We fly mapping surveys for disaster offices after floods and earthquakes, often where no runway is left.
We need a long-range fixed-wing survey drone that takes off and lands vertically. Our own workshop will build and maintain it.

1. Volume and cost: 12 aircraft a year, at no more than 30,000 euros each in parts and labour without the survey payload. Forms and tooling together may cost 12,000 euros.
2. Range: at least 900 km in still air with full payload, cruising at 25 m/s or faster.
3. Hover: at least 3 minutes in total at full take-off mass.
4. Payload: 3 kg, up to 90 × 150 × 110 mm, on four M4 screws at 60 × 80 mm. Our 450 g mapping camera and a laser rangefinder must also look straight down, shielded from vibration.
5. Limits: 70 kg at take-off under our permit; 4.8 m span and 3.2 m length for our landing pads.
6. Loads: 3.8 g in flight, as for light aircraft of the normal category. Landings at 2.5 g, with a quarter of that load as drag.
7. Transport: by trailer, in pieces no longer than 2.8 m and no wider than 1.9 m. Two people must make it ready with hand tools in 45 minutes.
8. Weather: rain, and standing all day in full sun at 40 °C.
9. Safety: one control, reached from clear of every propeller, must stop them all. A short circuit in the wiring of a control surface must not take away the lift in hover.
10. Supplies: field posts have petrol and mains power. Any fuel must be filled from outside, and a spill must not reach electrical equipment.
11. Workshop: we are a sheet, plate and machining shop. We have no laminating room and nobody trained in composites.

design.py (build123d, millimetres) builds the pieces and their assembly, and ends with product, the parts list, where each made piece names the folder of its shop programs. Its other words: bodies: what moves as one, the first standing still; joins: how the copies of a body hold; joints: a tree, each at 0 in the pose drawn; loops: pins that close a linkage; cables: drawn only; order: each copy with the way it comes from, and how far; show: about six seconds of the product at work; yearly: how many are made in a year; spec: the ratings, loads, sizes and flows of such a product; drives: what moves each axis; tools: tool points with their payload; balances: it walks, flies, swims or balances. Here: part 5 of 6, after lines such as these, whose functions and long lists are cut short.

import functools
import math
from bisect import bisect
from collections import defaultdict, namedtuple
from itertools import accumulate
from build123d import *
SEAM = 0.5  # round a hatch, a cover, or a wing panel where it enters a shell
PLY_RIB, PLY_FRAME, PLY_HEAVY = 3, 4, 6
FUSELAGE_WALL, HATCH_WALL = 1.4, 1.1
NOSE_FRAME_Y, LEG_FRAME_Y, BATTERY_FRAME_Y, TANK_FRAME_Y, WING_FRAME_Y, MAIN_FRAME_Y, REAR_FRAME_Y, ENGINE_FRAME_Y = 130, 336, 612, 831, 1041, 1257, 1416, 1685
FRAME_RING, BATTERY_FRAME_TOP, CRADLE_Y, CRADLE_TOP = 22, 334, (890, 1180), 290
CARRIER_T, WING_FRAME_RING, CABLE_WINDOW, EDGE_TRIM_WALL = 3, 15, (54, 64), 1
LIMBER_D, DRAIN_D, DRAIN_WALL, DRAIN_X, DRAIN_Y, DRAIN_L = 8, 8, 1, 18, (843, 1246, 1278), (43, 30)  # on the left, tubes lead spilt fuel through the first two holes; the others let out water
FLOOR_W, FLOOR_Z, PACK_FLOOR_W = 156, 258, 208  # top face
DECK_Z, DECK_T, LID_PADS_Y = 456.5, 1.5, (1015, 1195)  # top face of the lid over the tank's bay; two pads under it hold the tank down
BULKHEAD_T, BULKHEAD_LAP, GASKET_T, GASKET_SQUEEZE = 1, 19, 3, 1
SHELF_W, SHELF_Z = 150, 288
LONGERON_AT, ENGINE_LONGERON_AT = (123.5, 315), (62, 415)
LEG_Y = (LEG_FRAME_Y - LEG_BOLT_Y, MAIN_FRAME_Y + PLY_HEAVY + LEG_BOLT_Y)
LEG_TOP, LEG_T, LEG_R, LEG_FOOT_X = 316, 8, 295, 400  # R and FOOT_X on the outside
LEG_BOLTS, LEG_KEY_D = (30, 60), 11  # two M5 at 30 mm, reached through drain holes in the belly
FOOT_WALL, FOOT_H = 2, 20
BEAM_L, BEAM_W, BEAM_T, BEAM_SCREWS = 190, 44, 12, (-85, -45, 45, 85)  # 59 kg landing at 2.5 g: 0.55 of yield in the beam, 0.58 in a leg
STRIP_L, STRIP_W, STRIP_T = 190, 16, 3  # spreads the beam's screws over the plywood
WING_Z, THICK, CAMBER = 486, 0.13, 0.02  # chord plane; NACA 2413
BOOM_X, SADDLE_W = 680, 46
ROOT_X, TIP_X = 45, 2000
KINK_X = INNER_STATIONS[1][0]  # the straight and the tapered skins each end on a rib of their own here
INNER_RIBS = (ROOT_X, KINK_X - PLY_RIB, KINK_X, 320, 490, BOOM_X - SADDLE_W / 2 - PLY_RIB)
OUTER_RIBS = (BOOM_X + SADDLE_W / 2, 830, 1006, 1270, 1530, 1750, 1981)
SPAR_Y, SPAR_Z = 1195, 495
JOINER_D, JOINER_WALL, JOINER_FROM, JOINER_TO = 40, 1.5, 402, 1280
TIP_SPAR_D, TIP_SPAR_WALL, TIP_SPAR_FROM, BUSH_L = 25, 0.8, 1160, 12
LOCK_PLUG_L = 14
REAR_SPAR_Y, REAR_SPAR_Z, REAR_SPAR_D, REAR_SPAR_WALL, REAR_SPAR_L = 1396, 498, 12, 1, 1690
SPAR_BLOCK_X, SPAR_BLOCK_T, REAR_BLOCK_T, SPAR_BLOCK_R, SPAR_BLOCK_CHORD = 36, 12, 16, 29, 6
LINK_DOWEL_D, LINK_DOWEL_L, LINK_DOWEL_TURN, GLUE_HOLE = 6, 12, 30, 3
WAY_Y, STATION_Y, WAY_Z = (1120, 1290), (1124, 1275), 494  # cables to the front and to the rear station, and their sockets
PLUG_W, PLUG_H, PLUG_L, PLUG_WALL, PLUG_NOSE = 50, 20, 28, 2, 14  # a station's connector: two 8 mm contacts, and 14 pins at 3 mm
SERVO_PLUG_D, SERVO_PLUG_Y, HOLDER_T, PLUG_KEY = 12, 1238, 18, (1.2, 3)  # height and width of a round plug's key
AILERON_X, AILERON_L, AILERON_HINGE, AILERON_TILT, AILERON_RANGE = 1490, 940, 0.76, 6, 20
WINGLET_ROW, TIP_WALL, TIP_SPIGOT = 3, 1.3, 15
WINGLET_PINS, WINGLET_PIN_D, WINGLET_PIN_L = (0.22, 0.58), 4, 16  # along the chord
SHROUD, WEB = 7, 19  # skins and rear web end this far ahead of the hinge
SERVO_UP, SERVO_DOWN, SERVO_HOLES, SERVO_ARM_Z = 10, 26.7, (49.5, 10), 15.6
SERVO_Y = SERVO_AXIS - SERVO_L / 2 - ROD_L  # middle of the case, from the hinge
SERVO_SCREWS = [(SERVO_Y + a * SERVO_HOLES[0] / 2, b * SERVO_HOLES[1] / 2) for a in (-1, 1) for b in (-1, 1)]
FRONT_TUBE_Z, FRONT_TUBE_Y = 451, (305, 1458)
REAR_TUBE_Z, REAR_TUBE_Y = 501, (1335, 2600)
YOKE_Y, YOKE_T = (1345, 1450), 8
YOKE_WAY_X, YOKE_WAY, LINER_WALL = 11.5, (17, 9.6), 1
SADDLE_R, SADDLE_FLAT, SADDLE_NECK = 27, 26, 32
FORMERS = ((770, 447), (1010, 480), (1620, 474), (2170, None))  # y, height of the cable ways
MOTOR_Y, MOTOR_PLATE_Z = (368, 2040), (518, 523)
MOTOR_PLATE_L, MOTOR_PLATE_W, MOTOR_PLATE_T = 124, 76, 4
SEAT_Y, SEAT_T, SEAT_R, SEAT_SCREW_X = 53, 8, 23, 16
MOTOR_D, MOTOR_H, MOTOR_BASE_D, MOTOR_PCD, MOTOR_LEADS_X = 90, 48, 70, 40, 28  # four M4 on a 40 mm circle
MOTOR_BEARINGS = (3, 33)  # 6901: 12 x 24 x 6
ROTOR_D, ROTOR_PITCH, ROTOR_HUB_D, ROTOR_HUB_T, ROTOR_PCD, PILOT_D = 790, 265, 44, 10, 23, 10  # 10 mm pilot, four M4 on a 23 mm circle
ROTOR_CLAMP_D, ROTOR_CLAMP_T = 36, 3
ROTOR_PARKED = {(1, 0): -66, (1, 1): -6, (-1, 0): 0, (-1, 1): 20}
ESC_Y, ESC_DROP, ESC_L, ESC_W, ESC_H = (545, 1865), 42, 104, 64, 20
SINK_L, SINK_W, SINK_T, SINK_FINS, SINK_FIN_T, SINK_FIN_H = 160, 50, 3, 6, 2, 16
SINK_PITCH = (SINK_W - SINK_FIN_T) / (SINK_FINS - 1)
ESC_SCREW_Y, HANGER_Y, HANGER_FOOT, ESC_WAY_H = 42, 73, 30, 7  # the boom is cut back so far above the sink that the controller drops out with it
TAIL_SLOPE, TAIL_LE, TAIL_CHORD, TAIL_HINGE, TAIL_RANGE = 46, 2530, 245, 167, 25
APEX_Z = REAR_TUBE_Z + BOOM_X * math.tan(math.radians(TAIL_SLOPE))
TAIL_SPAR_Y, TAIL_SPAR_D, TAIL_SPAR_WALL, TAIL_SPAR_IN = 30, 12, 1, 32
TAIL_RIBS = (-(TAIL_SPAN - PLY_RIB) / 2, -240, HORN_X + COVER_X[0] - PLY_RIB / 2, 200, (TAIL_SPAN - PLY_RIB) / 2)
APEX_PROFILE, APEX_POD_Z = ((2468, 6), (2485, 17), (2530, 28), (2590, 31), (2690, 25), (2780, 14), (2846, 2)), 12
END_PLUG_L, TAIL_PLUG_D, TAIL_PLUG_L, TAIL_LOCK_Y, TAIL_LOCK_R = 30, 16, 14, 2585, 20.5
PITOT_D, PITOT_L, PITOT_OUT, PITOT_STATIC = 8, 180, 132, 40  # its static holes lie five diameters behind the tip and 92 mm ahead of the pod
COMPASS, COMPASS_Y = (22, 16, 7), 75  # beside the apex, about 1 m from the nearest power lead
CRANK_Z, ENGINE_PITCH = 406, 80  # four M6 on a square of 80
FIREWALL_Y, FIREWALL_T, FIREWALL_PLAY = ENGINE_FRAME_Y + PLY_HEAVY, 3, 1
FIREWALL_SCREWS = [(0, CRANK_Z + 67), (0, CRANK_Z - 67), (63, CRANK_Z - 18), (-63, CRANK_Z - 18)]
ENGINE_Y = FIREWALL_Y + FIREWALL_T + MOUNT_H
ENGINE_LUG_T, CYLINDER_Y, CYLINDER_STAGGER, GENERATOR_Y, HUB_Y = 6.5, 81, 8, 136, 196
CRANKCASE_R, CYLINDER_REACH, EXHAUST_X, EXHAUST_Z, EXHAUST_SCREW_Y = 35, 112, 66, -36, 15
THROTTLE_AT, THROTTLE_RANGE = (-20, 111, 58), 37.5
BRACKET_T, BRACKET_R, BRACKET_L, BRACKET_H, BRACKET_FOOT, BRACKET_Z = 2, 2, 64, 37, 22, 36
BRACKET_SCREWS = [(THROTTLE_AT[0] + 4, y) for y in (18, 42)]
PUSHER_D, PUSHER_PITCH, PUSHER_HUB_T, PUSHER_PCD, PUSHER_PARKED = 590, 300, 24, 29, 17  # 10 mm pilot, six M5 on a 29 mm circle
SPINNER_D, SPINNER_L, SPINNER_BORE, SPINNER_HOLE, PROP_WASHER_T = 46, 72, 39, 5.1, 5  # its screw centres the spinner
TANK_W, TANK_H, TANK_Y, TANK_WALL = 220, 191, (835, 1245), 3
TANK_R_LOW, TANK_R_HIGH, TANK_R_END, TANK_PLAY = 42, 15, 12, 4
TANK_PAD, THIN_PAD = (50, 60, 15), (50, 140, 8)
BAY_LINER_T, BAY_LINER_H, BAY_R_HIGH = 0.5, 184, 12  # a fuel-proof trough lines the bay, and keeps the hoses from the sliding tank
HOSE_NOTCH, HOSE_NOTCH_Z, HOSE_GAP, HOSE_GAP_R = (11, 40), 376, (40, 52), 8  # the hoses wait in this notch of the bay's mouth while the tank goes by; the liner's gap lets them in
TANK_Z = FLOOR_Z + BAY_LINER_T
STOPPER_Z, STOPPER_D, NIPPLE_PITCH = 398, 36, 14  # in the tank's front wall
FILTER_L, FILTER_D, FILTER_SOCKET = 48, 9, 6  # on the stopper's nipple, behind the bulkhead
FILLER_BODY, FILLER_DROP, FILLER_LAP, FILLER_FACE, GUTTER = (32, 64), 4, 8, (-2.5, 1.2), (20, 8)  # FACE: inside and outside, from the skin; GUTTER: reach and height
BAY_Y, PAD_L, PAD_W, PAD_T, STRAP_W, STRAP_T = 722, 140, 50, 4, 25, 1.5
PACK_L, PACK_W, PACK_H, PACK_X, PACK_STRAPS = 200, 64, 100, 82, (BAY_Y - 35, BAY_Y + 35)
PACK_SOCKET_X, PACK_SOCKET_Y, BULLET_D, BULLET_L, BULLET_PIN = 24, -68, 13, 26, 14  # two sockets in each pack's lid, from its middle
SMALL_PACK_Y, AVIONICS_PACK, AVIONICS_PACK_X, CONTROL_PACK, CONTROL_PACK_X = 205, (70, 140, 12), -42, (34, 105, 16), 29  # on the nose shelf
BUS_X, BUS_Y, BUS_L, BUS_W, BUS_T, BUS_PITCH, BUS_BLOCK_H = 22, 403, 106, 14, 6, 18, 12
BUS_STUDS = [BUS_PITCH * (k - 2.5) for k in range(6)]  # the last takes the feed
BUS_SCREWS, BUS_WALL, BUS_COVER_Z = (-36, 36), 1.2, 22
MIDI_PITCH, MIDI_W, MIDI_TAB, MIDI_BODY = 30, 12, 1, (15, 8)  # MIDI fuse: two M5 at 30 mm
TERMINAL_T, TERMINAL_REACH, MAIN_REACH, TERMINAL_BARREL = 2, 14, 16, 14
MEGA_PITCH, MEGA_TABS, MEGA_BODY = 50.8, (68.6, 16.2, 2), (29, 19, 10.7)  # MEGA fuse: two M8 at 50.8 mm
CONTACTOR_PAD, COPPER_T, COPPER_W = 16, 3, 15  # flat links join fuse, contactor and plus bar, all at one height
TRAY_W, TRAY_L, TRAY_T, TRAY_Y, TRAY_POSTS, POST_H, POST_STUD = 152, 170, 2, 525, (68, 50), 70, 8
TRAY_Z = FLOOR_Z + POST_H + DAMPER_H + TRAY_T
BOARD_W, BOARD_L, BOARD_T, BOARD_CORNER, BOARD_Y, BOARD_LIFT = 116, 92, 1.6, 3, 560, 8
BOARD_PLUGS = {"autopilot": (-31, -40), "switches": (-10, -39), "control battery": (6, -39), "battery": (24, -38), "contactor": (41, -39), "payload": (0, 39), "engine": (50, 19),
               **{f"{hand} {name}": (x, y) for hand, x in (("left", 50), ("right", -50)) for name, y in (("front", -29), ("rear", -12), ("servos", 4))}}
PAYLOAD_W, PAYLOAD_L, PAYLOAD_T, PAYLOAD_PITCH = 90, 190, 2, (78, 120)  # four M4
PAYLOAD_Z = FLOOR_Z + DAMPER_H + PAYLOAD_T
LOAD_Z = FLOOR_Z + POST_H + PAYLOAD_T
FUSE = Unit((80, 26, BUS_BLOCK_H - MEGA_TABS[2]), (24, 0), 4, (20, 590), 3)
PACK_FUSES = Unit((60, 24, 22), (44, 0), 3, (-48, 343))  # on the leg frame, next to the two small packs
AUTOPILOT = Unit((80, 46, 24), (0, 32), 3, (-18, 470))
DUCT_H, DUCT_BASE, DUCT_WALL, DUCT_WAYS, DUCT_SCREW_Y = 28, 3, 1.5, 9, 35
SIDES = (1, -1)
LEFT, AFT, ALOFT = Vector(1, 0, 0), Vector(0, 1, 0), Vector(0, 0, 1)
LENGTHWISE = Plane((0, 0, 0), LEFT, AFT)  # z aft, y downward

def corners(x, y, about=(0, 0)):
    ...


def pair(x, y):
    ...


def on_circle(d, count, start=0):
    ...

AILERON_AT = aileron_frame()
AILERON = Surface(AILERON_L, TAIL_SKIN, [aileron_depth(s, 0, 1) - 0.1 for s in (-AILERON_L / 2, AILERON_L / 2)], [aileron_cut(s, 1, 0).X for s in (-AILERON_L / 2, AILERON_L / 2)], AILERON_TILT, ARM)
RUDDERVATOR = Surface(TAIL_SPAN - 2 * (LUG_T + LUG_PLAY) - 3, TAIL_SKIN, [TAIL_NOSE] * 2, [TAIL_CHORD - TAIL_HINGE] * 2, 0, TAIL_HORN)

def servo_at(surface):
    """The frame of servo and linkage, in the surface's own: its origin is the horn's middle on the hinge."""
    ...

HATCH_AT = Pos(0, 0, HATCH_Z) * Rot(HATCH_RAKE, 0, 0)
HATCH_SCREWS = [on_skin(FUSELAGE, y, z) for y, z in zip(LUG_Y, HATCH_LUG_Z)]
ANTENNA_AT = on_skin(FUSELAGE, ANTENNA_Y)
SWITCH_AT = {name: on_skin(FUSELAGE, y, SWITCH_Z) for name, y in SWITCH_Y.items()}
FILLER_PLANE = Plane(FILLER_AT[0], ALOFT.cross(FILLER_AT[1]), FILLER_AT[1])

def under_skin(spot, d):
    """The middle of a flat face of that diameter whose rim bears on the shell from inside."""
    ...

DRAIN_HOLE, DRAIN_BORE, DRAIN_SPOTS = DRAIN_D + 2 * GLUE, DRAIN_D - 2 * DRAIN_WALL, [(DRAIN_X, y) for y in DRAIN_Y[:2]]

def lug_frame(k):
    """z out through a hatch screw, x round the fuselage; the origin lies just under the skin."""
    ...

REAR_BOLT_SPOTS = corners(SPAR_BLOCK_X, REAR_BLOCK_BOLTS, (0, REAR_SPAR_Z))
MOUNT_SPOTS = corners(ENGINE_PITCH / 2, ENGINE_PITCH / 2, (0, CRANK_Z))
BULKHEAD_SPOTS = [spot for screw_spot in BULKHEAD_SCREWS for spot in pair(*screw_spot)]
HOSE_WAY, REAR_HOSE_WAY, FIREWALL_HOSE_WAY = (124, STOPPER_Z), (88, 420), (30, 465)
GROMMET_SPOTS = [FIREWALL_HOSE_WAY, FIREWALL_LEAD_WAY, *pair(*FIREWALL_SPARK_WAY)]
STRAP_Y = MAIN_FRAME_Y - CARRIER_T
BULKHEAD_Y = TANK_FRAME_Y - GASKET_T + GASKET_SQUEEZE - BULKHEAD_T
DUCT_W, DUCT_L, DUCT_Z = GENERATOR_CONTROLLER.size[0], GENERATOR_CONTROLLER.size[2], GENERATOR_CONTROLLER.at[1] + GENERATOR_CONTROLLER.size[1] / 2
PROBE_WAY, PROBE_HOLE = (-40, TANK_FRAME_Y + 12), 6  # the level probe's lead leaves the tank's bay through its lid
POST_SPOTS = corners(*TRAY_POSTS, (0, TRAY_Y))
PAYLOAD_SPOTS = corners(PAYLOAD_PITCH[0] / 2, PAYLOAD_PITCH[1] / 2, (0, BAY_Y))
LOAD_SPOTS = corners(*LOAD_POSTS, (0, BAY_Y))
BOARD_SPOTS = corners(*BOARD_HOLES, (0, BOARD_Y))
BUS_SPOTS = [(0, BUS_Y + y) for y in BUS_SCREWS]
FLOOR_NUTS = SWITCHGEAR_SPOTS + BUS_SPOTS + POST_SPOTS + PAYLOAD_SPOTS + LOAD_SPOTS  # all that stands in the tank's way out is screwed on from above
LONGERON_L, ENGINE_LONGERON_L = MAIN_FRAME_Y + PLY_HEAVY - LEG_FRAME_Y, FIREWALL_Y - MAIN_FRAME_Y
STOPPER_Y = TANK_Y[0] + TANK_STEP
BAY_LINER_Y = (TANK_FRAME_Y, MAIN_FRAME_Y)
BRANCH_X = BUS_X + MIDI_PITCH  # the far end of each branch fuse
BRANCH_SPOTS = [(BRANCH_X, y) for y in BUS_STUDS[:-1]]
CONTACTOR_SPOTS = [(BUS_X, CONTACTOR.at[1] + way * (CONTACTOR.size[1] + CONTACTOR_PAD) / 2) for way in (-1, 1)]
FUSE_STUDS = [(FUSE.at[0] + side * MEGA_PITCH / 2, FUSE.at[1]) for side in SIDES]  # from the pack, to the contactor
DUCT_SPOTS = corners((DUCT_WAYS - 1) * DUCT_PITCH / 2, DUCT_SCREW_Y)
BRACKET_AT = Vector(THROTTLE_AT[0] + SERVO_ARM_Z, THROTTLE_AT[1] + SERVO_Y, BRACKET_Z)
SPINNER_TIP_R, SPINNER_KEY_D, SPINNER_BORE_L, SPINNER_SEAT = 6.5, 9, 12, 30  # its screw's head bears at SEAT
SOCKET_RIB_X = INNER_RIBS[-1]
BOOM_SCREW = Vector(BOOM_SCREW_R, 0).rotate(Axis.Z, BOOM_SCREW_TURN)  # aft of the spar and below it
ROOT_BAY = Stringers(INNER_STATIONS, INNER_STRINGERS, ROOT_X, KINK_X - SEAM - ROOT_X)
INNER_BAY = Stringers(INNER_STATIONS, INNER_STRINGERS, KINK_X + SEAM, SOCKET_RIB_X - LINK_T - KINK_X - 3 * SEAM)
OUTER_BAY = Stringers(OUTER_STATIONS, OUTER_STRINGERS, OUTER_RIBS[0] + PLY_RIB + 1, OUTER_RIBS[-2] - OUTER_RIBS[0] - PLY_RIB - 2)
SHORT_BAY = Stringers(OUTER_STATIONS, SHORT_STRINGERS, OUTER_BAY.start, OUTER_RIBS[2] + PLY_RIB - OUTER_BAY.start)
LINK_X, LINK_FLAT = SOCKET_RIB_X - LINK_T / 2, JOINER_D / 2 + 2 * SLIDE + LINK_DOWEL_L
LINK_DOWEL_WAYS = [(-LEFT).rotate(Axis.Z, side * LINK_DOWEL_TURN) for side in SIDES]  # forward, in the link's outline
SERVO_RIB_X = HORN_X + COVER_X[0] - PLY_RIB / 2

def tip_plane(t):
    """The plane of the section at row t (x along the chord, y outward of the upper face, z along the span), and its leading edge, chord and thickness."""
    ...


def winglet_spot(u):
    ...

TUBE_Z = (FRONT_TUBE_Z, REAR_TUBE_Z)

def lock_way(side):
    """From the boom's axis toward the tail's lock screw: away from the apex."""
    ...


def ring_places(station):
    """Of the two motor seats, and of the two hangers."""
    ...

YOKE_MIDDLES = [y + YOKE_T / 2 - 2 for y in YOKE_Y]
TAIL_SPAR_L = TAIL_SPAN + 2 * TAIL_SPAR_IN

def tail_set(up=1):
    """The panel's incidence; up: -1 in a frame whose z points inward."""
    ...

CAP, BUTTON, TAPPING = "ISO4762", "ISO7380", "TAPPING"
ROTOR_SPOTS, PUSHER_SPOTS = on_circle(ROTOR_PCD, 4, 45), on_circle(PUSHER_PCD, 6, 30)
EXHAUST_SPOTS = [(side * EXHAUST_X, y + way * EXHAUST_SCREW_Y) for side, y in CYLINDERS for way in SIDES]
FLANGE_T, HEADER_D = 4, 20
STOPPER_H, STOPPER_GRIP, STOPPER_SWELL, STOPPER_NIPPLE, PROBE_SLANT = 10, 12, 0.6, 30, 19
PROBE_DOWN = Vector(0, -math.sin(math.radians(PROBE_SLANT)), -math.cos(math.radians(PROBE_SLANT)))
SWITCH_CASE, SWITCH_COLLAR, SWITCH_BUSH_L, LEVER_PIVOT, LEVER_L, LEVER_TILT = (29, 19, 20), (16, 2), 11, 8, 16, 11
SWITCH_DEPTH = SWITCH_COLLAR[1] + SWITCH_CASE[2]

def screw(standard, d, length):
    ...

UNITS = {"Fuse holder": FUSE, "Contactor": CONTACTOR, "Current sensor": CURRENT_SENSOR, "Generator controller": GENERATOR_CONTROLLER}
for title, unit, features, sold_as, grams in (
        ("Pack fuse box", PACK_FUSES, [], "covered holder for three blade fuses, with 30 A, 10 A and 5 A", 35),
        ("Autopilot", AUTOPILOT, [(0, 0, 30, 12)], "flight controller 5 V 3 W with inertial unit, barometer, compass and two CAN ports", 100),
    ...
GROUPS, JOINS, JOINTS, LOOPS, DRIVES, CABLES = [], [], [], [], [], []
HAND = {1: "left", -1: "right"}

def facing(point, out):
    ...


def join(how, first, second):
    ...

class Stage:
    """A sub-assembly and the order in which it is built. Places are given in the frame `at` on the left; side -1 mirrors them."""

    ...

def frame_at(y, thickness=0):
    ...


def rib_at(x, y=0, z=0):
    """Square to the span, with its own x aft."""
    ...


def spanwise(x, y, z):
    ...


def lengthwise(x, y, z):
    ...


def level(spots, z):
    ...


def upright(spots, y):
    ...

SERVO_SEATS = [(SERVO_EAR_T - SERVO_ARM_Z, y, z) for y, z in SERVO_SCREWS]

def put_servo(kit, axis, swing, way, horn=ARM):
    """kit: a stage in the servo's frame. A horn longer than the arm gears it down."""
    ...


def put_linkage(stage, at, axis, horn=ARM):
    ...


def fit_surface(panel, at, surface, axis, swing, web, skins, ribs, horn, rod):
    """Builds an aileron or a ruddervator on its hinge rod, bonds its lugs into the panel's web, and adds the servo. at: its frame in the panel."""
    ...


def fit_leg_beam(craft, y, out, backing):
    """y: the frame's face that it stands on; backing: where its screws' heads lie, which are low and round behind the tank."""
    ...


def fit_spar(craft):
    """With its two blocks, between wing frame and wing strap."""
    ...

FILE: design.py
def build_frame(craft):
    """The bonded skeleton, with leg beams and spars; gives floor, shelf, main frame, the two spars, all that the shells bond to, and the lid that the lands bond to."""
    floor, under = craft.put("Floor", Pos(0, 0, FLOOR_Z - PLY_FRAME / 2)), FLOOR_Z - PLY_FRAME
    for pad, spot in zip(craft.put("Nut pad", [Pos(*spot, under - PLY_RIB / 2) for spot in FLOOR_NUTS], -ALOFT, 10, glued=floor), FLOOR_NUTS):
        craft.tee_nuts(level([spot], under - PLY_RIB), -ALOFT, [pad])
    tank_frame = craft.put("Tank frame", frame_at(TANK_FRAME_Y, PLY_HEAVY), AFT, 440, glued=floor)
    craft.tee_nuts(upright(BULKHEAD_SPOTS[:-2], TANK_FRAME_Y + PLY_HEAVY), AFT, tank_frame)
    wing_frame = craft.put("Wing frame", frame_at(WING_FRAME_Y, CARRIER_T), AFT, 230, glued=floor)
    cradles = [name for end, y in zip(("Front", "Rear"), CRADLE_Y) for name in craft.put(f"{end} tank cradle", frame_at(y, PLY_RIB), -ALOFT, 60, glued=floor)]
    battery_frame = craft.put("Battery frame", frame_at(BATTERY_FRAME_Y, PLY_FRAME), -ALOFT, 100, glued=floor)
    leg_frame = craft.put("Leg frame", frame_at(LEG_FRAME_Y, PLY_HEAVY), -AFT, 20, glued=floor)
    main_frame = craft.put("Main frame", frame_at(MAIN_FRAME_Y, PLY_HEAVY), AFT, 20, glued=floor)
    craft.put("Longeron", [lengthwise(x, LEG_FRAME_Y, z) for x, z in pair(*LONGERON_AT)], -AFT, LONGERON_L + 10, glued=leg_frame + battery_frame + tank_frame + wing_frame + main_frame)
    strap_plate = craft.put("Wing strap", frame_at(STRAP_Y, CARRIER_T), -AFT, 20, glued=main_frame)
    craft.put("Backing strip", Pos(0, 0, LEG_TOP + BEAM_T / 2) * frame_at(LEG_FRAME_Y + PLY_HEAVY, STRIP_T), AFT, 10)
    braces = [fit_leg_beam(craft, LEG_FRAME_Y, -1, LEG_FRAME_Y + PLY_HEAVY + STRIP_T), fit_leg_beam(craft, MAIN_FRAME_Y + PLY_HEAVY, 1, STRAP_Y)]
    shelf = craft.put("Nose shelf", Pos(0, 0, SHELF_Z - PLY_FRAME / 2), -AFT, 60, glued=leg_frame)
    nose_frame = craft.put("Nose frame", frame_at(NOSE_FRAME_Y, PLY_FRAME), -AFT, 20, glued=shelf + braces[0])
    join("snap", craft.put("Grommet", lengthwise(HOSE_WAY[0], WING_FRAME_Y + CARRIER_T, HOSE_WAY[1]), AFT, 10), wing_frame)
    liner = craft.put("Bay liner", Location(), [AFT * (BAY_LINER_Y[0] - BAY_LINER_Y[1] - 4), ALOFT * 300], glued=floor + tank_frame + main_frame + cradles)
    for side in SIDES:
        for y in LID_PADS_Y:
            craft.put("Foam pad", Plane((side * (TANK_W / 2 + TANK_PLAY - BAY_LINER_T), y - PAD_W, HOSE_NOTCH_Z), ALOFT, -LEFT * side).location, -LEFT * side, 10, glued=liner)
    decks = craft.put("Front tank deck", Pos(0, 0, DECK_Z - DECK_T / 2), ALOFT, 30, glued=tank_frame + wing_frame)
    join("snap", craft.put("Lead grommet", Pos(*PROBE_WAY, DECK_Z), ALOFT, 10), decks)
    decks += craft.put("Rear tank deck", Pos(0, 0, DECK_Z - DECK_T / 2), ALOFT, 110, glued=wing_frame + main_frame)
    craft.tee_nuts(upright(BULKHEAD_SPOTS[-2:], TANK_FRAME_Y + PLY_HEAVY), AFT, tank_frame)  # over the lid
    for lid, y in zip(decks, LID_PADS_Y):
        craft.put("Thin tank pad", Pos(0, y, DECK_Z - DECK_T - THIN_PAD[2]) * Rot(0, 0, 90), -ALOFT, 10, glued=[lid])
    spars = fit_spar(craft)
    for y, out, frame in ((WING_FRAME_Y, -AFT, wing_frame), (STRAP_Y, AFT, strap_plate)):
        craft.put("Edge trim", Pos(0, 0, SPAR_Z) * frame_at(y, CARRIER_T), out, 10, glued=frame)
    rails = craft.put("Engine longeron", [lengthwise(x, MAIN_FRAME_Y, z) for x, z in pair(*ENGINE_LONGERON_AT)], AFT, 20, glued=main_frame)
    rear_frame = craft.put("Rear frame", frame_at(REAR_FRAME_Y, PLY_HEAVY), AFT, 300, glued=rails + braces[1])
    blocks = craft.put("Rear spar block", [rib_at(x, REAR_SPAR_Y, z) for x, z in pair(SPAR_BLOCK_X, REAR_SPAR_Z)], -AFT, 20)
    craft.screws(CAP, 4, 16, upright(REAR_BOLT_SPOTS, REAR_FRAME_Y + PLY_HEAVY), AFT, washer=True)
    spars += craft.put("Rear spar", spanwise(-REAR_SPAR_L / 2, REAR_SPAR_Y, REAR_SPAR_Z), LEFT, REAR_SPAR_L / 2 + 160, glued=blocks)
    engine_frame = craft.put("Engine frame", frame_at(ENGINE_FRAME_Y, PLY_HEAVY), AFT, 20, glued=rails)
    craft.tee_nuts(upright(FIREWALL_SCREWS, ENGINE_FRAME_Y), -AFT, engine_frame)
    for side in SIDES:
        half = craft.seen(side=side)
        for k, (end, frame, way) in enumerate((("nose", nose_frame, -AFT), ("front", leg_frame, -AFT), ("rear", tank_frame, AFT))):
            lug = half.put(f"Hatch lug {end}", lug_frame(k).location, way, 10, "x", frame)
            join("press", half.put("Insert M4", lug_frame(k).location, HATCH_SCREWS[k][1], 10), lug)
    strips = craft.put("Front keel strip", Location(), -ALOFT, 10, glued=battery_frame)
    strips += craft.put("Rear keel strip", Location(), -ALOFT, 10, glued=tank_frame + main_frame)
    strips += craft.put("Spine strip", Location(), ALOFT, 10, glued=wing_frame + strap_plate + rear_frame)
    return floor, shelf, main_frame, spars, [*nose_frame, *leg_frame, *battery_frame, *tank_frame, *cradles, *wing_frame, *main_frame, *rear_frame, *engine_frame, *decks[1:], *strips], decks[:1]


def fit_tank(craft, rear_wall, drained):
    """It comes in through the hatch and slides aft into its bay. The three hoses then go onto the stopper in the open mouth, and the bulkhead shuts it in."""
    for end, spot, length in zip(("Front", "Rear"), DRAIN_SPOTS, DRAIN_L):
        craft.put(f"{end} drain", Pos(*spot, FLOOR_Z - length), -ALOFT, length + 5, glued=drained)
    craft.put("Tank pad", Plane((0, MAIN_FRAME_Y, ENGINE_LONGERON_AT[1] - 50), LEFT, -AFT).location, -AFT, 30, glued=rear_wall)
    tank, place = Stage("tank"), Plane((0, STOPPER_Y, STOPPER_Z), LEFT, -AFT)
    vessel = tank.put("Tank", Pos(0, TANK_Y[0], TANK_Z))
    stopper = tank.put("Fuel stopper", place.location, [-AFT * STOPPER_GRIP, (place.origin - place.from_local_coords(PROBE_DOWN)) * 420])
    join("press", stopper, vessel + tank.put("Fuel filter", spanwise(STOPPER_NIPPLE - FILTER_SOCKET, STOPPER_Y - STOPPER_H / 2, STOPPER_Z), LEFT, 10))
    craft.take(tank, [AFT * (BULKHEAD_Y - 4 - TANK_Y[1]), ALOFT * 300])
    wall = Stage("bulkhead")
    sheet = wall.put("Bulkhead", frame_at(BULKHEAD_Y, BULKHEAD_T))
    wall.put("Bulkhead gasket", frame_at(BULKHEAD_Y + BULKHEAD_T, GASKET_T), AFT, 10, glued=sheet)
    wall.put("Thin tank pad", lengthwise(0, BULKHEAD_Y + BULKHEAD_T, LONGERON_AT[1]) * Rot(0, 0, 90), AFT, 10, glued=sheet)
    craft.take(wall, [-AFT * 120, ALOFT * 300])
    craft.screws(BUTTON, 4, 10, upright(BULKHEAD_SPOTS, BULKHEAD_Y), -AFT)


def fit_bus(craft):
    """Each branch leaves the plus bar through a fuse of its own; the charger's is the last."""
    bus, top = Stage("bus", Pos(0, BUS_Y, FLOOR_Z)), BUS_BLOCK_H
    block = bus.put("Bus block")
    bus.put("Fuse post", [Pos(*spot, top - BUS_T / 2) for spot in BRANCH_SPOTS], ALOFT, 30, glued=block)
    bus.put("Bus bar", [Pos(x, 0, top - BUS_T / 2) for x in (BUS_X, -BUS_X)], ALOFT, 30, glued=block)
    *branches, feed = BUS_STUDS
    for piece, studs in (("Station fuse", branches[:-1]), ("Charger fuse", branches[-1:])):
        bus.put(piece, [Pos(BUS_X, y, top) for y in studs], ALOFT, 30)
    bus.put("Feed terminal", Pos(-BUS_X, feed, top) * Rot(0, 0, 90), ALOFT, 30)
    bus.put("Station terminal", [place for y in branches for place in (Pos(BRANCH_X, y, top + MIDI_TAB), Pos(-BUS_X, y, top) * Rot(0, 0, 180))], ALOFT, 30)
    seats = [(x, y, top + high) for y in branches for x, high in ((-BUS_X, TERMINAL_T), (BUS_X, MIDI_TAB), (BRANCH_X, MIDI_TAB + TERMINAL_T))]
    bus.clamp_terminals(5, [*seats, (-BUS_X, feed, top + TERMINAL_T)], screw(CAP, 5, 10))
    past_beam = [ALOFT * 15, AFT * 8, ALOFT * 260]
    craft.take(bus, past_beam)
    fit_switchgear(craft)
    craft.put("Bus cover", Pos(0, BUS_Y, FLOOR_Z + BUS_COVER_Z), past_beam)
    craft.screws(BUTTON, 4, 30, level(BUS_SPOTS, FLOOR_Z + BUS_COVER_Z + BUS_WALL), ALOFT)


def fit_switchgear(craft):
    """The plus lead ends on the fuse's stud; flat links go on through the contactor to the plus bar."""
    holder, *_ = [craft.unit(name, Pos(*UNITS[name].at, FLOOR_Z), PLY_FRAME, 10) for name in ("Fuse holder", "Contactor", "Current sensor")]
    top = FLOOR_Z + BUS_BLOCK_H
    craft.put("Main fuse", Pos(*FUSE.at, top - MEGA_TABS[2]), ALOFT, 30)
    craft.put("Main terminal", Pos(*FUSE_STUDS[0], top), ALOFT, 30)
    for link in ("Bus link", "Fuse link"):
        craft.put(link, Pos(0, 0, top + COPPER_T / 2), ALOFT, 80)
    craft.clamp_terminals(5, [(BUS_X, BUS_Y + BUS_STUDS[-1], top + COPPER_T)], screw(CAP, 5, 10))
    craft.clamp_terminals(6, level(CONTACTOR_SPOTS, top + COPPER_T), screw(CAP, 6, 12))
    craft.clamp_terminals(8, [(*stud, top + high) for stud, high in zip(FUSE_STUDS, (TERMINAL_T, COPPER_T))], "Stud nut")
    join("press", craft.put("Fuse cover", Pos(*FUSE.at, FLOOR_Z), ALOFT, 40), holder)


def fit_equipment(craft):
    fit_bus(craft)
    craft.unit("Pack fuse box", Pos(PACK_FUSES.at[0], 0, PACK_FUSES.at[1]) * frame_at(LEG_FRAME_Y), PLY_HEAVY, 12)
    craft.put("Tray post", [Pos(*spot, FLOOR_Z) for spot in POST_SPOTS], ALOFT, 30)
    craft.mounts("Damper", level(POST_SPOTS, FLOOR_Z + POST_H), ALOFT)
    tray = Stage("avionics")
    tray.put("Avionics tray", Pos(0, 0, TRAY_Z - TRAY_T / 2))
    for name in ("Autopilot", "Radio"):
        tray.unit(name, Pos(*UNITS[name].at, TRAY_Z), TRAY_T, 8)
    tray.put("Board standoff", [Pos(*spot, TRAY_Z) for spot in BOARD_SPOTS], ALOFT, 10)
    tray.screws(BUTTON, 3, 5, level(BOARD_SPOTS, TRAY_Z - TRAY_T), -ALOFT)
    tray.put("Power board", Pos(0, BOARD_Y, TRAY_Z + BOARD_LIFT), ALOFT, 30)
    tray.screws(BUTTON, 3, 5, level(BOARD_SPOTS, TRAY_Z + BOARD_LIFT + BOARD_T), ALOFT)
    craft.take(tray, ALOFT, 220)
    craft.nuts(4, level(POST_SPOTS, TRAY_Z), ALOFT, washer=True)

    craft.mounts("Damper", level(PAYLOAD_SPOTS, FLOOR_Z), ALOFT)
    payload = Stage("payload")
    payload.put("Payload plate", Pos(0, 0, PAYLOAD_Z - PAYLOAD_T / 2))
    for name in ("Camera", "Rangefinder"):
        payload.unit(name, Pos(*UNITS[name].at, PAYLOAD_Z), PAYLOAD_T, 8)
    craft.take(payload, ALOFT, 300)
    craft.nuts(4, level(PAYLOAD_SPOTS, PAYLOAD_Z), ALOFT, washer=True)
    craft.put("Tray post", [Pos(*spot, FLOOR_Z) for spot in LOAD_SPOTS], ALOFT, 80)
    craft.put("Payload deck", Pos(0, 0, LOAD_Z - PAYLOAD_T / 2), ALOFT, 240)
    craft.screws(BUTTON, 4, 10, level(LOAD_SPOTS, LOAD_Z), ALOFT)


ENGINE_AT, PUSHER_TURN = Pos(0, ENGINE_Y, CRANK_Z), Rot(0, -PUSHER_PARKED, 0)
THROTTLE_KIT = Plane(THROTTLE_AT, -LEFT, -ALOFT).location

def fit_engine(craft):
    firewall = Stage("firewall")
    wall = firewall.put("Firewall", frame_at(FIREWALL_Y, FIREWALL_T))
    join("snap", firewall.put("Grommet", [lengthwise(x, FIREWALL_Y + FIREWALL_T, z) for x, z in GROMMET_SPOTS], AFT, 10), wall)
    firewall.mounts("Isolator", upright(MOUNT_SPOTS, FIREWALL_Y + FIREWALL_T), AFT)
    firewall.nuts(6, upright(MOUNT_SPOTS, FIREWALL_Y), -AFT, washer=True)
    on_wall = lambda name: firewall.unit(name, Pos(UNITS[name].at[0], 0, UNITS[name].at[1]) * frame_at(FIREWALL_Y), FIREWALL_T, 8)
    on_wall("Generator controller")
    firewall.put("Cooling duct", Pos(0, 0, DUCT_Z) * frame_at(FIREWALL_Y - DUCT_L, DUCT_L), -AFT, DUCT_L + 10)  # on thermal paste
    firewall.screws(CAP, 3, 35, [(x, FIREWALL_Y - DUCT_L / 2 + y, DUCT_Z + DUCT_H) for x, y in DUCT_SPOTS], ALOFT)
    on_wall("Ignition")
    craft.take(firewall, AFT, DUCT_L + 45)
    craft.screws(BUTTON, 4, 10, upright(FIREWALL_SCREWS, FIREWALL_Y + FIREWALL_T), AFT)
    engine, axial = Stage("engine", ENGINE_AT), LENGTHWISE.location
    case, crank = engine.copy("Engine case"), engine.copy("Crankshaft", PUSHER_TURN * axial, body="pusher")
    engine.step([case, crank, engine.copy("Generator stator", axial), engine.copy("Generator rotor", axial, body="pusher"), engine.copy("Throttle lever", THROTTLE_KIT * rib_at(0), body="throttle")])
    engine.hinge("pusher", (0, HUB_Y, 0), AFT)
    DRIVES.append({"joint": "pusher", "by": [case, crank], "rated": 6.8, "peak": 8, "speed": 42000})
    engine.put("Throttle bracket", Pos(BRACKET_AT), ALOFT, 30)
    engine.screws(CAP, 4, 10, level(BRACKET_SCREWS, BRACKET_Z + BRACKET_T), ALOFT)
    kit = engine.seen(THROTTLE_KIT)
    put_servo(kit, "throttle", THROTTLE_RANGE, LEFT)
    kit.screws(CAP, 3, 10, SERVO_SEATS, LEFT)
    kit.nuts(3, [(-SERVO_ARM_Z - BRACKET_T, y, z) for y, z in SERVO_SCREWS], -LEFT)
    put_linkage(engine, THROTTLE_KIT, "throttle")
    craft.take(engine, AFT, 40)
    craft.nuts(6, upright(MOUNT_SPOTS, ENGINE_Y + ENGINE_LUG_T), AFT, washer=True)
    craft.put("Silencer", ENGINE_AT, -ALOFT, 30)
    craft.screws(CAP, 5, 12, [(x, ENGINE_Y + y, CRANK_Z + EXHAUST_Z - FLANGE_T) for x, y in EXHAUST_SPOTS], -ALOFT)


def fit_pusher(craft):
    hub, back = craft.seen(ENGINE_AT * Pos(0, HUB_Y, 0) * PUSHER_TURN, body="pusher"), PUSHER_HUB_T + PROP_WASHER_T
    hub.put("Pusher", frame_at(PUSHER_HUB_T), AFT, 40)
    hub.put("Pusher washer", frame_at(PUSHER_HUB_T, PROP_WASHER_T), AFT, 10)
    hub.screws(CAP, 5, 40, upright(PUSHER_SPOTS, back), AFT)
    hub.put("Spinner", lengthwise(0, back, 0), AFT, 20)
    hub.screws(CAP, 5, 40, [(0, back + SPINNER_SEAT, 0)], AFT)


def close_fuselage(half, frames, lid):
    """One side: shell, land and legs. The shell slides on over the finished inner wing; the left one brings the filler panel."""
    side = half.within(f"{HAND[half.side]} fuselage side")
    shell = side.put(f"Fuselage shell {HAND[half.side]}", flip="x", glued=frames)
    side.put(f"Hatch land {HAND[half.side]}", Location(), -LEFT, 160, "x", shell + lid)
    if half.side > 0:
        filler = side.seen(FILLER_PLANE.location)
        filler.put("Filler panel", Location(), ALOFT, 30, glued=shell)
        for piece, way in (("Filling valve", -1), ("Vent valve", 1)):
            filler.put(piece, Pos(0, way * NIPPLE_PITCH, FILLER_FACE[1]), ALOFT, 20)
            filler.put("Panel nut", facing((0, way * NIPPLE_PITCH, FILLER_FACE[0]), -ALOFT), -ALOFT, 20)
    half.take(side, LEFT, REAR_SPAR_L / 2 + 20)
    for y in LEG_Y:
        leg = half.put("Leg", Pos(0, y, 0), LEFT, 160)
        half.screws(CAP, 5, 20, [(x, y, LEG_TOP - LEG_T) for x in LEG_BOLTS], -ALOFT)
        join("press", half.put("Foot", Pos(LEG_FOOT_X - LEG_T / 2, y, 0), -ALOFT, FOOT_H + 5), leg)
    return shell


SWITCH_PLANES = {name: Plane(under_skin(spot, SWITCH_COLLAR[0]), ALOFT.cross(spot[1]), spot[1]) for name, spot in SWITCH_AT.items()}


def fit_switches(craft):
    for name, place in SWITCH_PLANES.items():
        switch = craft.step([craft.copy("Switch body", place.location), craft.copy("Switch lever", place.location, body=f"{name} switch")], -place.z_dir, 30)
        craft.put("Panel nut", facing(*SWITCH_AT[name]), place.z_dir, 30)
        craft.hinge(f"{name} switch", place.from_local_coords((0, 0, LEVER_PIVOT)), place.y_dir, range=[0, 2 * LEVER_TILT], holds_by=switch)


def close_up(craft, floor, shelf):
    """Batteries and hatch."""
    for side in SIDES:
        half = craft.seen(side=side)
        half.put("Foam pad", Pos((PACK_FLOOR_W - PAD_W) / 2, BAY_Y, FLOOR_Z), ALOFT, 30, glued=floor)
        cells = half.put("Lift battery", Pos(PACK_X, BAY_Y, FLOOR_Z + PAD_T), ALOFT, 280, "x")
        for y in PACK_STRAPS:
            half.strap("Battery strap", y, FLOOR_Z, cells + floor)
        join("press", half.put("Pack plug", [Pos(PACK_X + x, BAY_Y + y, FLOOR_Z + PAD_T + PACK_H) for x, y in pair(PACK_SOCKET_X, PACK_SOCKET_Y)], ALOFT, BULLET_PIN + 5), cells)
    packs = [name for piece, x in (("Avionics battery", AVIONICS_PACK_X), ("Control battery", CONTROL_PACK_X)) for name in craft.put(piece, Pos(x, SMALL_PACK_Y, SHELF_Z), ALOFT, 160)]
    craft.strap("Nose strap", SMALL_PACK_Y, SHELF_Z, packs + shelf)
    hatch, (point, out) = Stage("hatch"), ANTENNA_AT
    hatch.put("Hatch", HATCH_AT)
    hatch.put("Satellite antenna", facing(point, out), out, 20)
    hatch.put("Panel nut", facing(point - out * (HATCH_WALL + 0.2), -out), -out, 15)
    craft.take(hatch, ALOFT, 260)
    for (point, out), length in zip(HATCH_SCREWS, (8, 8, 10)):
        for side in SIDES:
            craft.screws(BUTTON, 4, length, [(side * point.X, point.Y, point.Z)], Vector(side * out.X, out.Y, out.Z))


# ---------------------------------------------------------------- wing

WING_AT = Pos(0, 0, WING_Z)
STATION_SOCKETS = [rib_at(BOOM_X - SADDLE_W / 2, y, WAY_Z - WING_Z) for y in STATION_Y]
SERVO_MATE = Plane((OUTER_RIBS[0], SERVO_PLUG_Y, WAY_Z - WING_Z), ALOFT, -LEFT).location


def fit_inner_panel(wing, spars):
    """It is built open on the spars, before the fuselage is closed: each rib and the link is bonded at its seat, in sight, and the top skins go on last. Gives the sockets and the root's top skin."""
    hand, middle = HAND[wing.side], Pos((ROOT_X + KINK_X) / 2, 0, 0)
    rib = lambda name, x: wing.put(name, rib_at(x + PLY_RIB / 2), LEFT, REAR_SPAR_L / 2 - x + 10, "z", spars)
    root = [name for piece, x in zip(("Root rib", "Root rib", "Kink rib"), INNER_RIBS) for name in rib(piece, x)]
    join("glue", root[1:2], root[2:])
    lower = wing.stringers("Root stringer", ROOT_BAY, -1, [LEFT * (ROOT_BAY.length + 10), -ALOFT * 60], root[:2])
    root_bottom = wing.put("Root bottom skin", middle, [-ALOFT * SEAM, LEFT * (ROOT_BAY.length + 10), -ALOFT * 60], flip="x", glued=root[:2] + lower)
    ribs = root[2:] + rib("Inner rib A", INNER_RIBS[3]) + rib("Inner rib B", INNER_RIBS[4])
    at = rib_at(LINK_X, SPAR_Y, SPAR_Z - WING_Z)
    link = wing.put("Boom link", at, LEFT, REAR_SPAR_L / 2 - LINK_X + 20, "z", spars)
    for way in LINK_DOWEL_WAYS:
        join("press", wing.seen(at).put("Link dowel", facing(way * (LINK_FLAT - LINK_DOWEL_L), way), way, LINK_DOWEL_L + 2), link + spars[:1])
    end = rib("Socket rib", SOCKET_RIB_X)
    join("glue", link, end)
    sockets = wing.put("Station socket", STATION_SOCKETS, LEFT, PLUG_L + 5, "x", end)
    upper, lower = (wing.stringers("Inner stringer", INNER_BAY, side, ALOFT * side, ribs[1:]) for side in SIDES)
    bottom = wing.put(f"Inner bottom skin {hand}", Location(), -ALOFT, 60, "x", ribs + end + lower)
    upper += wing.put(f"Inner nose strip {hand}", Location(), ALOFT, 60, "x", bottom)
    wing.put(f"Inner top skin {hand}", Location(), ALOFT, 60, "x", ribs + end + upper + bottom)
    upper = wing.stringers("Root stringer", ROOT_BAY, 1, ALOFT, root[:2])
    return sockets, wing.put("Root top skin", middle, ALOFT, 90, "x", root[:2] + upper + root_bottom)


def fit_outer_panel(wing):
    panel, hand, z = wing.within(f"{HAND[wing.side]} outer panel"), HAND[wing.side], SPAR_Z - WING_Z
    joiner = panel.put("Wing joiner", spanwise(JOINER_FROM, SPAR_Y, z))
    panel.put("Lock plug", spanwise(BOOM_X - LOCK_PLUG_L / 2, SPAR_Y, z), -LEFT, 300, glued=joiner)
    bushes = [name for x in (TIP_SPAR_FROM, JOINER_TO - BUSH_L) for name in panel.put("Spar bush", spanwise(x, SPAR_Y, z), LEFT, 130, glued=joiner)]
    spar = panel.put("Tip spar", spanwise(TIP_SPAR_FROM, SPAR_Y, z), LEFT, 130, glued=bushes)
    names = ("Outer root rib", "Outer rib A", "Outer rib B", "Outer rib C", "Outer rib D", "Outer rib E", "Tip rib")
    ribs = [rib for name, x in zip(names, OUTER_RIBS) for rib in panel.put(name, rib_at(x + PLY_RIB / 2), LEFT, TIP_X - x, "z", joiner if x < JOINER_TO else spar)]
    hinge, aft = AILERON_AT.location, AILERON_AT.y_dir
    web = panel.put("Aileron web", hinge * frame_at(-WEB - PLY_RIB, PLY_RIB), aft, 40, "z", ribs[3:6])
    ribs += panel.put("Servo rib", hinge * rib_at(SERVO_RIB_X), ALOFT, 50, "z", web)
    panel.put("Servo frame", hinge * servo_at(AILERON) * Pos(0, SERVO_Y, 0), -ALOFT, 30, glued=ribs[-1:])
    panel.put("Servo socket", SERVO_MATE, -LEFT, 20, glued=ribs[:1])
    upper, lower = (panel.stringers("Outer stringer", OUTER_BAY, side, ALOFT * side, ribs[1:5]) + panel.stringers("Short stringer", SHORT_BAY, side, ALOFT * side, ribs[1:3]) for side in SIDES)
    bottom = panel.put(f"Outer bottom skin {hand}", Location(), -ALOFT, 50, "x", ribs + web + lower)
    upper += panel.put(f"Outer nose strip {hand}", Location(), ALOFT, 50, "x", bottom)
    top = panel.put(f"Outer top skin {hand}", Location(), ALOFT, 50, "x", ribs + web + upper + bottom)
    tip = panel.put(f"Wing tip {hand}", Location(), LEFT, 25, "x", top + bottom)
    along = tip_plane(WINGLET_ROW)[0].z_dir
    pins = panel.put("Winglet pin", [facing(winglet_spot(u) - along * (WINGLET_PIN_L / 2), along) for u in WINGLET_PINS], along, 15, glued=tip)
    panel.put(f"Winglet {hand}", Location(), along, 15, "x", tip + pins)
    skins = ("Aileron skin A", "Aileron skin B")[::wing.side]
    fit_surface(panel, hinge, AILERON, f"{hand} aileron", AILERON_RANGE, web, skins, ("Aileron inner rib", "Aileron outer rib"), "Aileron horn", "Aileron hinge rod")
    wing.take(panel, LEFT, BOOM_X - JOINER_FROM + 190)
    wing.screws(BUTTON, 6, 20, [(BOOM_X, SPAR_Y, z + SADDLE_FLAT)], ALOFT)


# ---------------------------------------------------------------- booms

BOOM_AT = Pos(BOOM_X, 0, 0)
STATION_NAMES = ("front", "rear")
LOCK_WAY = Vector(lock_way(1).X, 0, lock_way(1).Y)
TAIL_MATE = Plane((0, REAR_TUBE_Y[1], REAR_TUBE_Z), -LOCK_WAY, AFT).location


def rotor_stage(boom, station):
    """On top of the motor plate, turned as the rotor is parked."""
    at = Pos(0, MOTOR_Y[station], MOTOR_PLATE_Z[station] + MOTOR_PLATE_T) * Rot(0, 0, ROTOR_PARKED[boom.side, station])
    return boom.seen(at, body=f"{HAND[boom.side]} {STATION_NAMES[station]} rotor")


def anticlockwise(side, station):
    """Diagonal rotors turn the same way."""
    return (side > 0) == (station > 0)


def fit_station(boom, station):
    y, plate_z, sink_z, turning = MOTOR_Y[station], MOTOR_PLATE_Z[station], TUBE_Z[station] - ESC_DROP, rotor_stage(boom, station)
    name = turning.body.removesuffix(" rotor")
    motor = boom.within(f"{name} motor", Pos(0, y, plate_z + MOTOR_PLATE_T))
    motor.put("Motor plate", Pos(0, 0, -MOTOR_PLATE_T / 2))
    stator, bell = motor.copy("Lift motor stator"), turning.copy("Lift motor bell")
    rings = [stage.copy(f"Lift motor bearing {ring} ring", Pos(0, 0, z)) for z in MOTOR_BEARINGS for stage, ring in ((motor, "outer"), (turning, "inner"))]
    motor.step([motor.copy("Lift motor base"), stator, bell, *rings, motor.copy("Lift motor encoder")], ALOFT, 20)
    motor.screws(BUTTON, 4, 10, level(on_circle(MOTOR_PCD, 4, 45), -MOTOR_PLATE_T), -ALOFT)
    motor.hinge(turning.body, (0, 0, MOTOR_H), ALOFT * (1 if anticlockwise(boom.side, station) else -1))
    DRIVES.append({"joint": turning.body, "by": [stator, bell], "rated": 5.5, "peak": 8.3, "speed": 33600})
    boom.take(motor, ALOFT, 30)
    boom.screws(BUTTON, 4, 10, level(corners(SEAT_SCREW_X, SEAT_Y, (0, y)), plate_z + MOTOR_PLATE_T), ALOFT)
    controller = boom.within(f"{name} controller", Pos(0, ESC_Y[station], sink_z))
    controller.put("Heat sink", frame_at(0), flip="x")
    controller.put("Motor controller", Location(), ALOFT, 20)
    controller.screws(CAP, 3, 8, level(corners(SINK_PITCH, ESC_SCREW_Y), -SINK_T), -ALOFT)
    boom.take(controller, -ALOFT, 40)
    boom.screws(CAP, 3, 8, level(corners(SINK_PITCH, HANGER_Y, (0, ESC_Y[station])), sink_z - SINK_T), -ALOFT)


def fit_boom(half):
    boom = half.within(f"{HAND[half.side]} boom", BOOM_AT)
    ring_at = lambda y, station, turn=0: Pos(0, 0, TUBE_Z[station]) * frame_at(y) * Rot(0, 0, turn)
    saddle = boom.put("Boom saddle", rib_at(0, SPAR_Y, SPAR_Z), flip="z")
    front = boom.put("Front tube", lengthwise(0, FRONT_TUBE_Y[0], FRONT_TUBE_Z), -AFT, 300, "x", saddle)
    holder = boom.put("Plug holder", ring_at(SERVO_PLUG_Y, 0), AFT, 245, "z", front)
    boom.put("Servo plug", BOOM_AT.inverse() * WING_AT * SERVO_MATE, LEFT, 20, glued=holder)
    yokes = [name for y in YOKE_MIDDLES for name in boom.put("Boom yoke", Pos(0, 0, sum(TUBE_Z) / 2) * frame_at(y), AFT, 130, "x", front)]
    for y, yoke in zip(YOKE_MIDDLES, yokes):
        boom.put("Cable liner", [Pos(x, 0, z) * frame_at(y - YOKE_T / 2) for x, z in pair(YOKE_WAY_X, sum(TUBE_Z) / 2)], -AFT, 15, "x", [yoke])
    rear = boom.put("Rear tube", lengthwise(0, REAR_TUBE_Y[0], REAR_TUBE_Z), AFT, 140, "x", yokes)
    boom.put("Spar sleeve", spanwise(-SADDLE_W / 2, REAR_SPAR_Y, REAR_SPAR_Z), LEFT, 50, glued=rear)
    formers, pins = {}, [(SPAR_Y, FRONT_TUBE_Z, *saddle, *front), (SERVO_PLUG_Y, FRONT_TUBE_Z, *holder, *front)]
    for station, way, carrier, end, letters in ((0, -1, front, FRONT_TUBE_Y[0], "BA"), (1, 1, rear, REAR_TUBE_Y[1], "CD")):
        seats, hangers = ring_places(station)
        pins += [(y, TUBE_Z[station], yoke, *carrier) for y, yoke in zip(YOKE_MIDDLES, yokes)]
        rings = [*((y + PLY_RIB / 2, f"Boom former {letter}", frame_at(y, PLY_RIB)) for letter, (y, _) in zip("ABCD", FORMERS) if letter in letters),
                 *((y, "Controller hanger", ring_at(y, station, 180)) for y in hangers), *((y, f"{STATION_NAMES[station].capitalize()} motor seat", ring_at(y, station)) for y in seats)]
        for y, piece, place in sorted(rings, key=lambda ring: way * ring[0]):
            ring, = boom.put(piece, place, AFT * way, abs(end - y) + 15, "x", carrier)
            if piece.startswith("Boom"):
                formers[piece[-1]] = ring
            else:
                pins.append((y, TUBE_Z[station], ring, *carrier))
    boom.pins(pins)
    plug = boom.put("Boom end plug", TAIL_MATE * Pos(0, 0, -END_PLUG_L), AFT, 40, glued=rear)
    boom.put("Tail lead socket", TAIL_MATE, AFT, 20, glued=plug)
    strips = [name for end, way, letters in (("spine", ALOFT, "AB"), ("keel", -ALOFT, "ABC"), ("tail", -ALOFT, "D"))
              for name in boom.put(f"Boom {end} strip", Location(), way, 10, "x", [formers[letter] for letter in letters])]
    shell = boom.put(f"Boom shell {HAND[boom.side]}", Location(), LEFT, 80, "x", [*formers.values(), *strips])
    strips += [name for end in ("brow", "chin") for name in boom.put(f"Boom {end} strip", Location(), -LEFT, 60, "x", shell)]
    boom.put(f"Boom shell {HAND[-boom.side]}", Location(), -LEFT, 80, "x", [*formers.values(), *strips, *shell])
    for station in (0, 1):
        fit_station(boom, station)
    half.take(boom, LEFT, REAR_SPAR_L / 2 - BOOM_X + 80)
    half.screws(CAP, 5, 60, [(BOOM_X + SADDLE_W / 2, SPAR_Y + BOOM_SCREW.X, SPAR_Z + BOOM_SCREW.Y)], LEFT)


def fit_rotor(boom, station):
    rotor, top = rotor_stage(boom, station), MOTOR_H + ROTOR_HUB_T
    rotor.put("Lift rotor CCW" if anticlockwise(boom.side, station) else "Lift rotor CW", Pos(0, 0, MOTOR_H), ALOFT, 30, "x")
    rotor.put("Rotor clamp", Pos(0, 0, top + ROTOR_CLAMP_T / 2), ALOFT, 10)
    rotor.screws(BUTTON, 4, 20, level(ROTOR_SPOTS, top + ROTOR_CLAMP_T), ALOFT)


# ---------------------------------------------------------------- tail

APEX_AT = Pos(0, TAIL_LE, APEX_Z)
COMPASS_AT = rib_at(TAIL_RIBS[0] + PLY_RIB / 2, COMPASS_Y)
TAIL_HINGE_AT = Pos(0, TAIL_HINGE, 0)


def tail_panel_at(side):
    """Both panels are alike: x runs to the left, z outward."""
    return Pos(side * BOOM_X / 2, TAIL_LE, (REAR_TUBE_Z + APEX_Z) / 2) * Rot(0, side * TAIL_SLOPE, 0) * tail_set()


def fit_tail(craft):
    tail = Stage("tail")
    cap = tail.put("Apex cap", APEX_AT)
    tail.put("Airspeed probe", lengthwise(0, APEX_PROFILE[0][0] - PITOT_OUT, APEX_Z + APEX_POD_Z), -AFT, PITOT_L, glued=cap)
    for side in SIDES:
        panel = Stage(f"{HAND[side]} tail panel", tail_panel_at(side))
        spar = panel.put("Tail spar", spanwise(-TAIL_SPAR_L / 2, TAIL_SPAR_Y, 0), glued=cap)
        ribs = [rib for x in TAIL_RIBS for rib in panel.put("Tail rib", rib_at(x), LEFT, TAIL_SPAR_L / 2 - x + 10, glued=spar)]
        web = panel.put("Tail web", TAIL_HINGE_AT * frame_at(-WEB - PLY_RIB, PLY_RIB), AFT, 20, glued=ribs)
        panel.put("Servo frame", TAIL_HINGE_AT * servo_at(RUDDERVATOR) * Pos(0, SERVO_Y, 0), -ALOFT, 30, glued=ribs[2:3])
        if side > 0:
            panel.put("Compass", COMPASS_AT, LEFT, 20, glued=ribs[:1])
        bottom = panel.put("Tail bottom skin", Location(), -ALOFT, 30, glued=ribs + web)
        nose = panel.put("Tail nose strip", Location(), ALOFT, 30, glued=bottom)
        panel.put("Tail top skin", Location(), ALOFT, 30, glued=ribs + web + nose + bottom)
        fit_surface(panel, TAIL_HINGE_AT, RUDDERVATOR, f"{HAND[side]} ruddervator", TAIL_RANGE, web, ["Ruddervator skin"] * 2, ["Ruddervator rib"] * 2, "Ruddervator horn", "Ruddervator hinge rod")
        tail.take(panel, panel.way(LEFT * side), TAIL_SPAR_IN + 10)
        foot, ends = tail.seen(BOOM_AT, side), ribs[::-side]
        join("glue", cap, ends[-1:])
        socket = foot.put(f"Tail socket {HAND[side]}", Plane((0, TAIL_LE, REAR_TUBE_Z), -LOCK_WAY, -LOCK_WAY.cross(AFT)).location, LOCK_WAY, TAIL_SPAR_IN + 10, "z", spar + ends[:1])
        foot.put("Tail lead plug", TAIL_MATE, -AFT, 140, glued=socket)
    craft.take(tail, AFT, 140)
    for side in SIDES:
        craft.seen(BOOM_AT, side).screws(BUTTON, 5, 12, [Vector(0, TAIL_LOCK_Y, REAR_TUBE_Z) + LOCK_WAY * TAIL_LOCK_R], LOCK_WAY)


def build_aircraft():
    craft = Stage("aircraft")
    floor, shelf, main_frame, spars, frames, lid = build_frame(craft)
    panels, shells = [fit_inner_panel(craft.seen(WING_AT, side), spars) for side in SIDES], []
    for side, (_, root_skin) in zip(SIDES, panels):
        shells += close_fuselage(craft.seen(side=side), frames + shells + root_skin, lid)
    fit_tank(craft, main_frame, floor + shells[:1])
    fit_equipment(craft)
    fit_switches(craft)
    fit_engine(craft)
    for side, (sockets, _) in zip(SIDES, panels):
        wing = craft.seen(WING_AT, side)
        fit_boom(craft.seen(side=side))
        for place, socket in zip(STATION_SOCKETS, sockets):
            join("press", wing.put("Station plug", place, LEFT, 100, "x"), [socket])
        fit_outer_panel(wing)
    fit_tail(craft)
    for side, station in ROTOR_PARKED:
        fit_rotor(craft.seen(BOOM_AT, side), station)
    fit_pusher(craft)
    close_up(craft, floor, shelf)
    return craft.steps


STEPS = build_aircraft()


# ================================================================ harness and fuel line

RED, DARK, GREY, HOSE = "red rubber", "black rubber", "grey rubber", "#d8c22a plastic"
FEED_D, POWER_D, PHASE_D, PACK_D, CONTROL_D = 10, 6, 4, 5, 3.2  # single cores: 25, 8, 4, 4 and 1.5 mm2
SUPPLY_D, ENGINE_D, TAIL_D, SERVO_D = 6, 7, 6, 4.5  # 4 x 1 mm2, or 2 x 1.5 for charging; 4 x 1 mm2 with two signal pairs; 2 x 1 mm2 with three pairs; 3 x 1 mm2
LOOM_D, SIGNAL_D, LEAD_D = 7, 5, 3.2  # twisted pairs of 0.14 mm2: ten with 4 x 0.5 mm2, five, and two or three
BOARD_TOP, PILOT_TOP = TRAY_Z + BOARD_LIFT + BOARD_T, TRAY_Z + AUTOPILOT.size[2]
# A bundle runs along each flank, clear of packs and payload, and then over the tank's lid. Columns from inside: engine or charging lead, rear station, front station; levels: two poles, signals, the servos' supply
BUNDLE, COLUMN, LEVEL = ((114, 345, 440), (120, 345, 610), (116, 428, 745), (80, 481, 818), (80, 481, 850), (4, 468, 985), (4, 468, 1075)), 7.5, 9  # x, z, y
DIP_Y, DIP_Z = (SPAR_Y - 25, SPAR_Y + 23), (460, 466.5, 521, 529)  # the poles pass under the spar, the others over it
SOCKET_X = BOOM_X - SADDLE_W / 2 - PLUG_L


def bundle(side, column, height):
    return [Vector(side * (x + COLUMN * column), y, z + LEVEL * height) for x, z, y in BUNDLE]


def from_board(plug, z):
    """Up from one of the board's connectors."""
    x, y = BOARD_PLUGS[plug]
    return [Vector(x, BOARD_Y + y, BOARD_TOP), Vector(x, BOARD_Y + y, z)]


def power_run(pole, stud, side, column):
    """From a branch's terminal, plus (1) or minus (-1), through the wing frame; the pole that crosses over the other lies above it."""
    x, z = (BRANCH_X + TERMINAL_REACH, MIDI_TAB) if pole > 0 else (-BUS_X - TERMINAL_REACH, 0)
    lane, y = bundle(side, column, pole != side), BUS_Y + BUS_STUDS[stud]
    return [(x, y, FLOOR_Z + BUS_BLOCK_H + z + TERMINAL_BARREL), (x, y, lane[0].Z), (lane[0].X, y, lane[0].Z), *lane[1:]]


def signal_run(plug, side, column, height=2):
    lane, rise = bundle(side, column, height), from_board(plug, BOARD_TOP + 12 + LEVEL * height)
    return [*rise, *((lane[1].X, y, rise[1].Z) for y in (min(rise[1].Y, BOARD_Y + 6), 645)), *lane[2:]]


def past_spar(run, height):
    """On through the wing strap."""
    x, _, z = run[-1]
    return [*run, *((x, y, DIP_Z[height]) for y in DIP_Y), *((x, y, z + 14 * (height > 1)) for y in (STRAP_Y - 6, MAIN_FRAME_Y + 8))]


def face_y(unit, way):
    return unit.at[1] + way * unit.size[1] / 2


def fuse_way(k, out=0):
    """A terminal on the front of the pack fuse box: in and out for the control pack, then out, in and out for the avionics pack."""
    return Vector(PACK_FUSES.at[0] + 11 * (2 - k), LEG_FRAME_Y - PACK_FUSES.size[2] - out, PACK_FUSES.at[1])


def wire_nose(craft):
    """Each small pack's plus passes its fuse and a pole of the master switch; its minus runs straight to the board."""
    tabs = lambda name, way, out=0: SWITCH_PLANES[name].from_local_coords((way, 0, -SWITCH_DEPTH - out))
    over, shelf = PILOT_TOP + 23, lambda x, size, y: Vector(x, SMALL_PACK_Y + y, SHELF_Z + size[2])
    for plug, d, x, size, (come, go), way, lane, high in (("battery", PACK_D, fuse_way(3).X, AVIONICS_PACK, (3, 2), 3, 362, 0), ("control battery", CONTROL_D, CONTROL_PACK_X, CONTROL_PACK, (0, 1), -9, 356, 7)):
        start, bend, end = shelf(x, size, 46), tabs("master", way, 40), from_board(plug, over + high)
        craft.cable(d, RED, start, *([(x, start.Y, 316), (fuse_way(come).X, start.Y, 316)] if high else []), (fuse_way(come).X, start.Y, PACK_FUSES.at[1]), fuse_way(come))
        craft.cable(d, RED, fuse_way(go), fuse_way(go, 30), (fuse_way(go).X, bend.Y, lane), (bend.X, bend.Y, lane), bend, tabs("master", way))
        bend, plus = tabs("master", way + 6, 16), [point + LEFT * 3 for point in end[::-1]]
        craft.cable(d, RED, tabs("master", way + 6), bend, (bend.X, bend.Y, over + high - 14), (plus[0].X, 400, over + high), *plus)
        start, minus = shelf(x + 9 * math.copysign(1, x), size, 30), [point - LEFT * 3 for point in end[::-1]]
        craft.cable(d, DARK, start, (start.X, start.Y, over + high - 12), (minus[0].X, 400, over + high), *minus)
    for name, way in (("arming", -1), ("ignition", 1)):
        bend, end = tabs(name, 0, 14) + ALOFT * 6, [point + LEFT * 2 * way for point in from_board("switches", over + 13)[::-1]]
        craft.cable(LEAD_D, GREY, tabs(name, 0) + ALOFT * 6, bend, (bend.X - 24, bend.Y, over - 8), (end[0].X, 300, over + 13), *end)
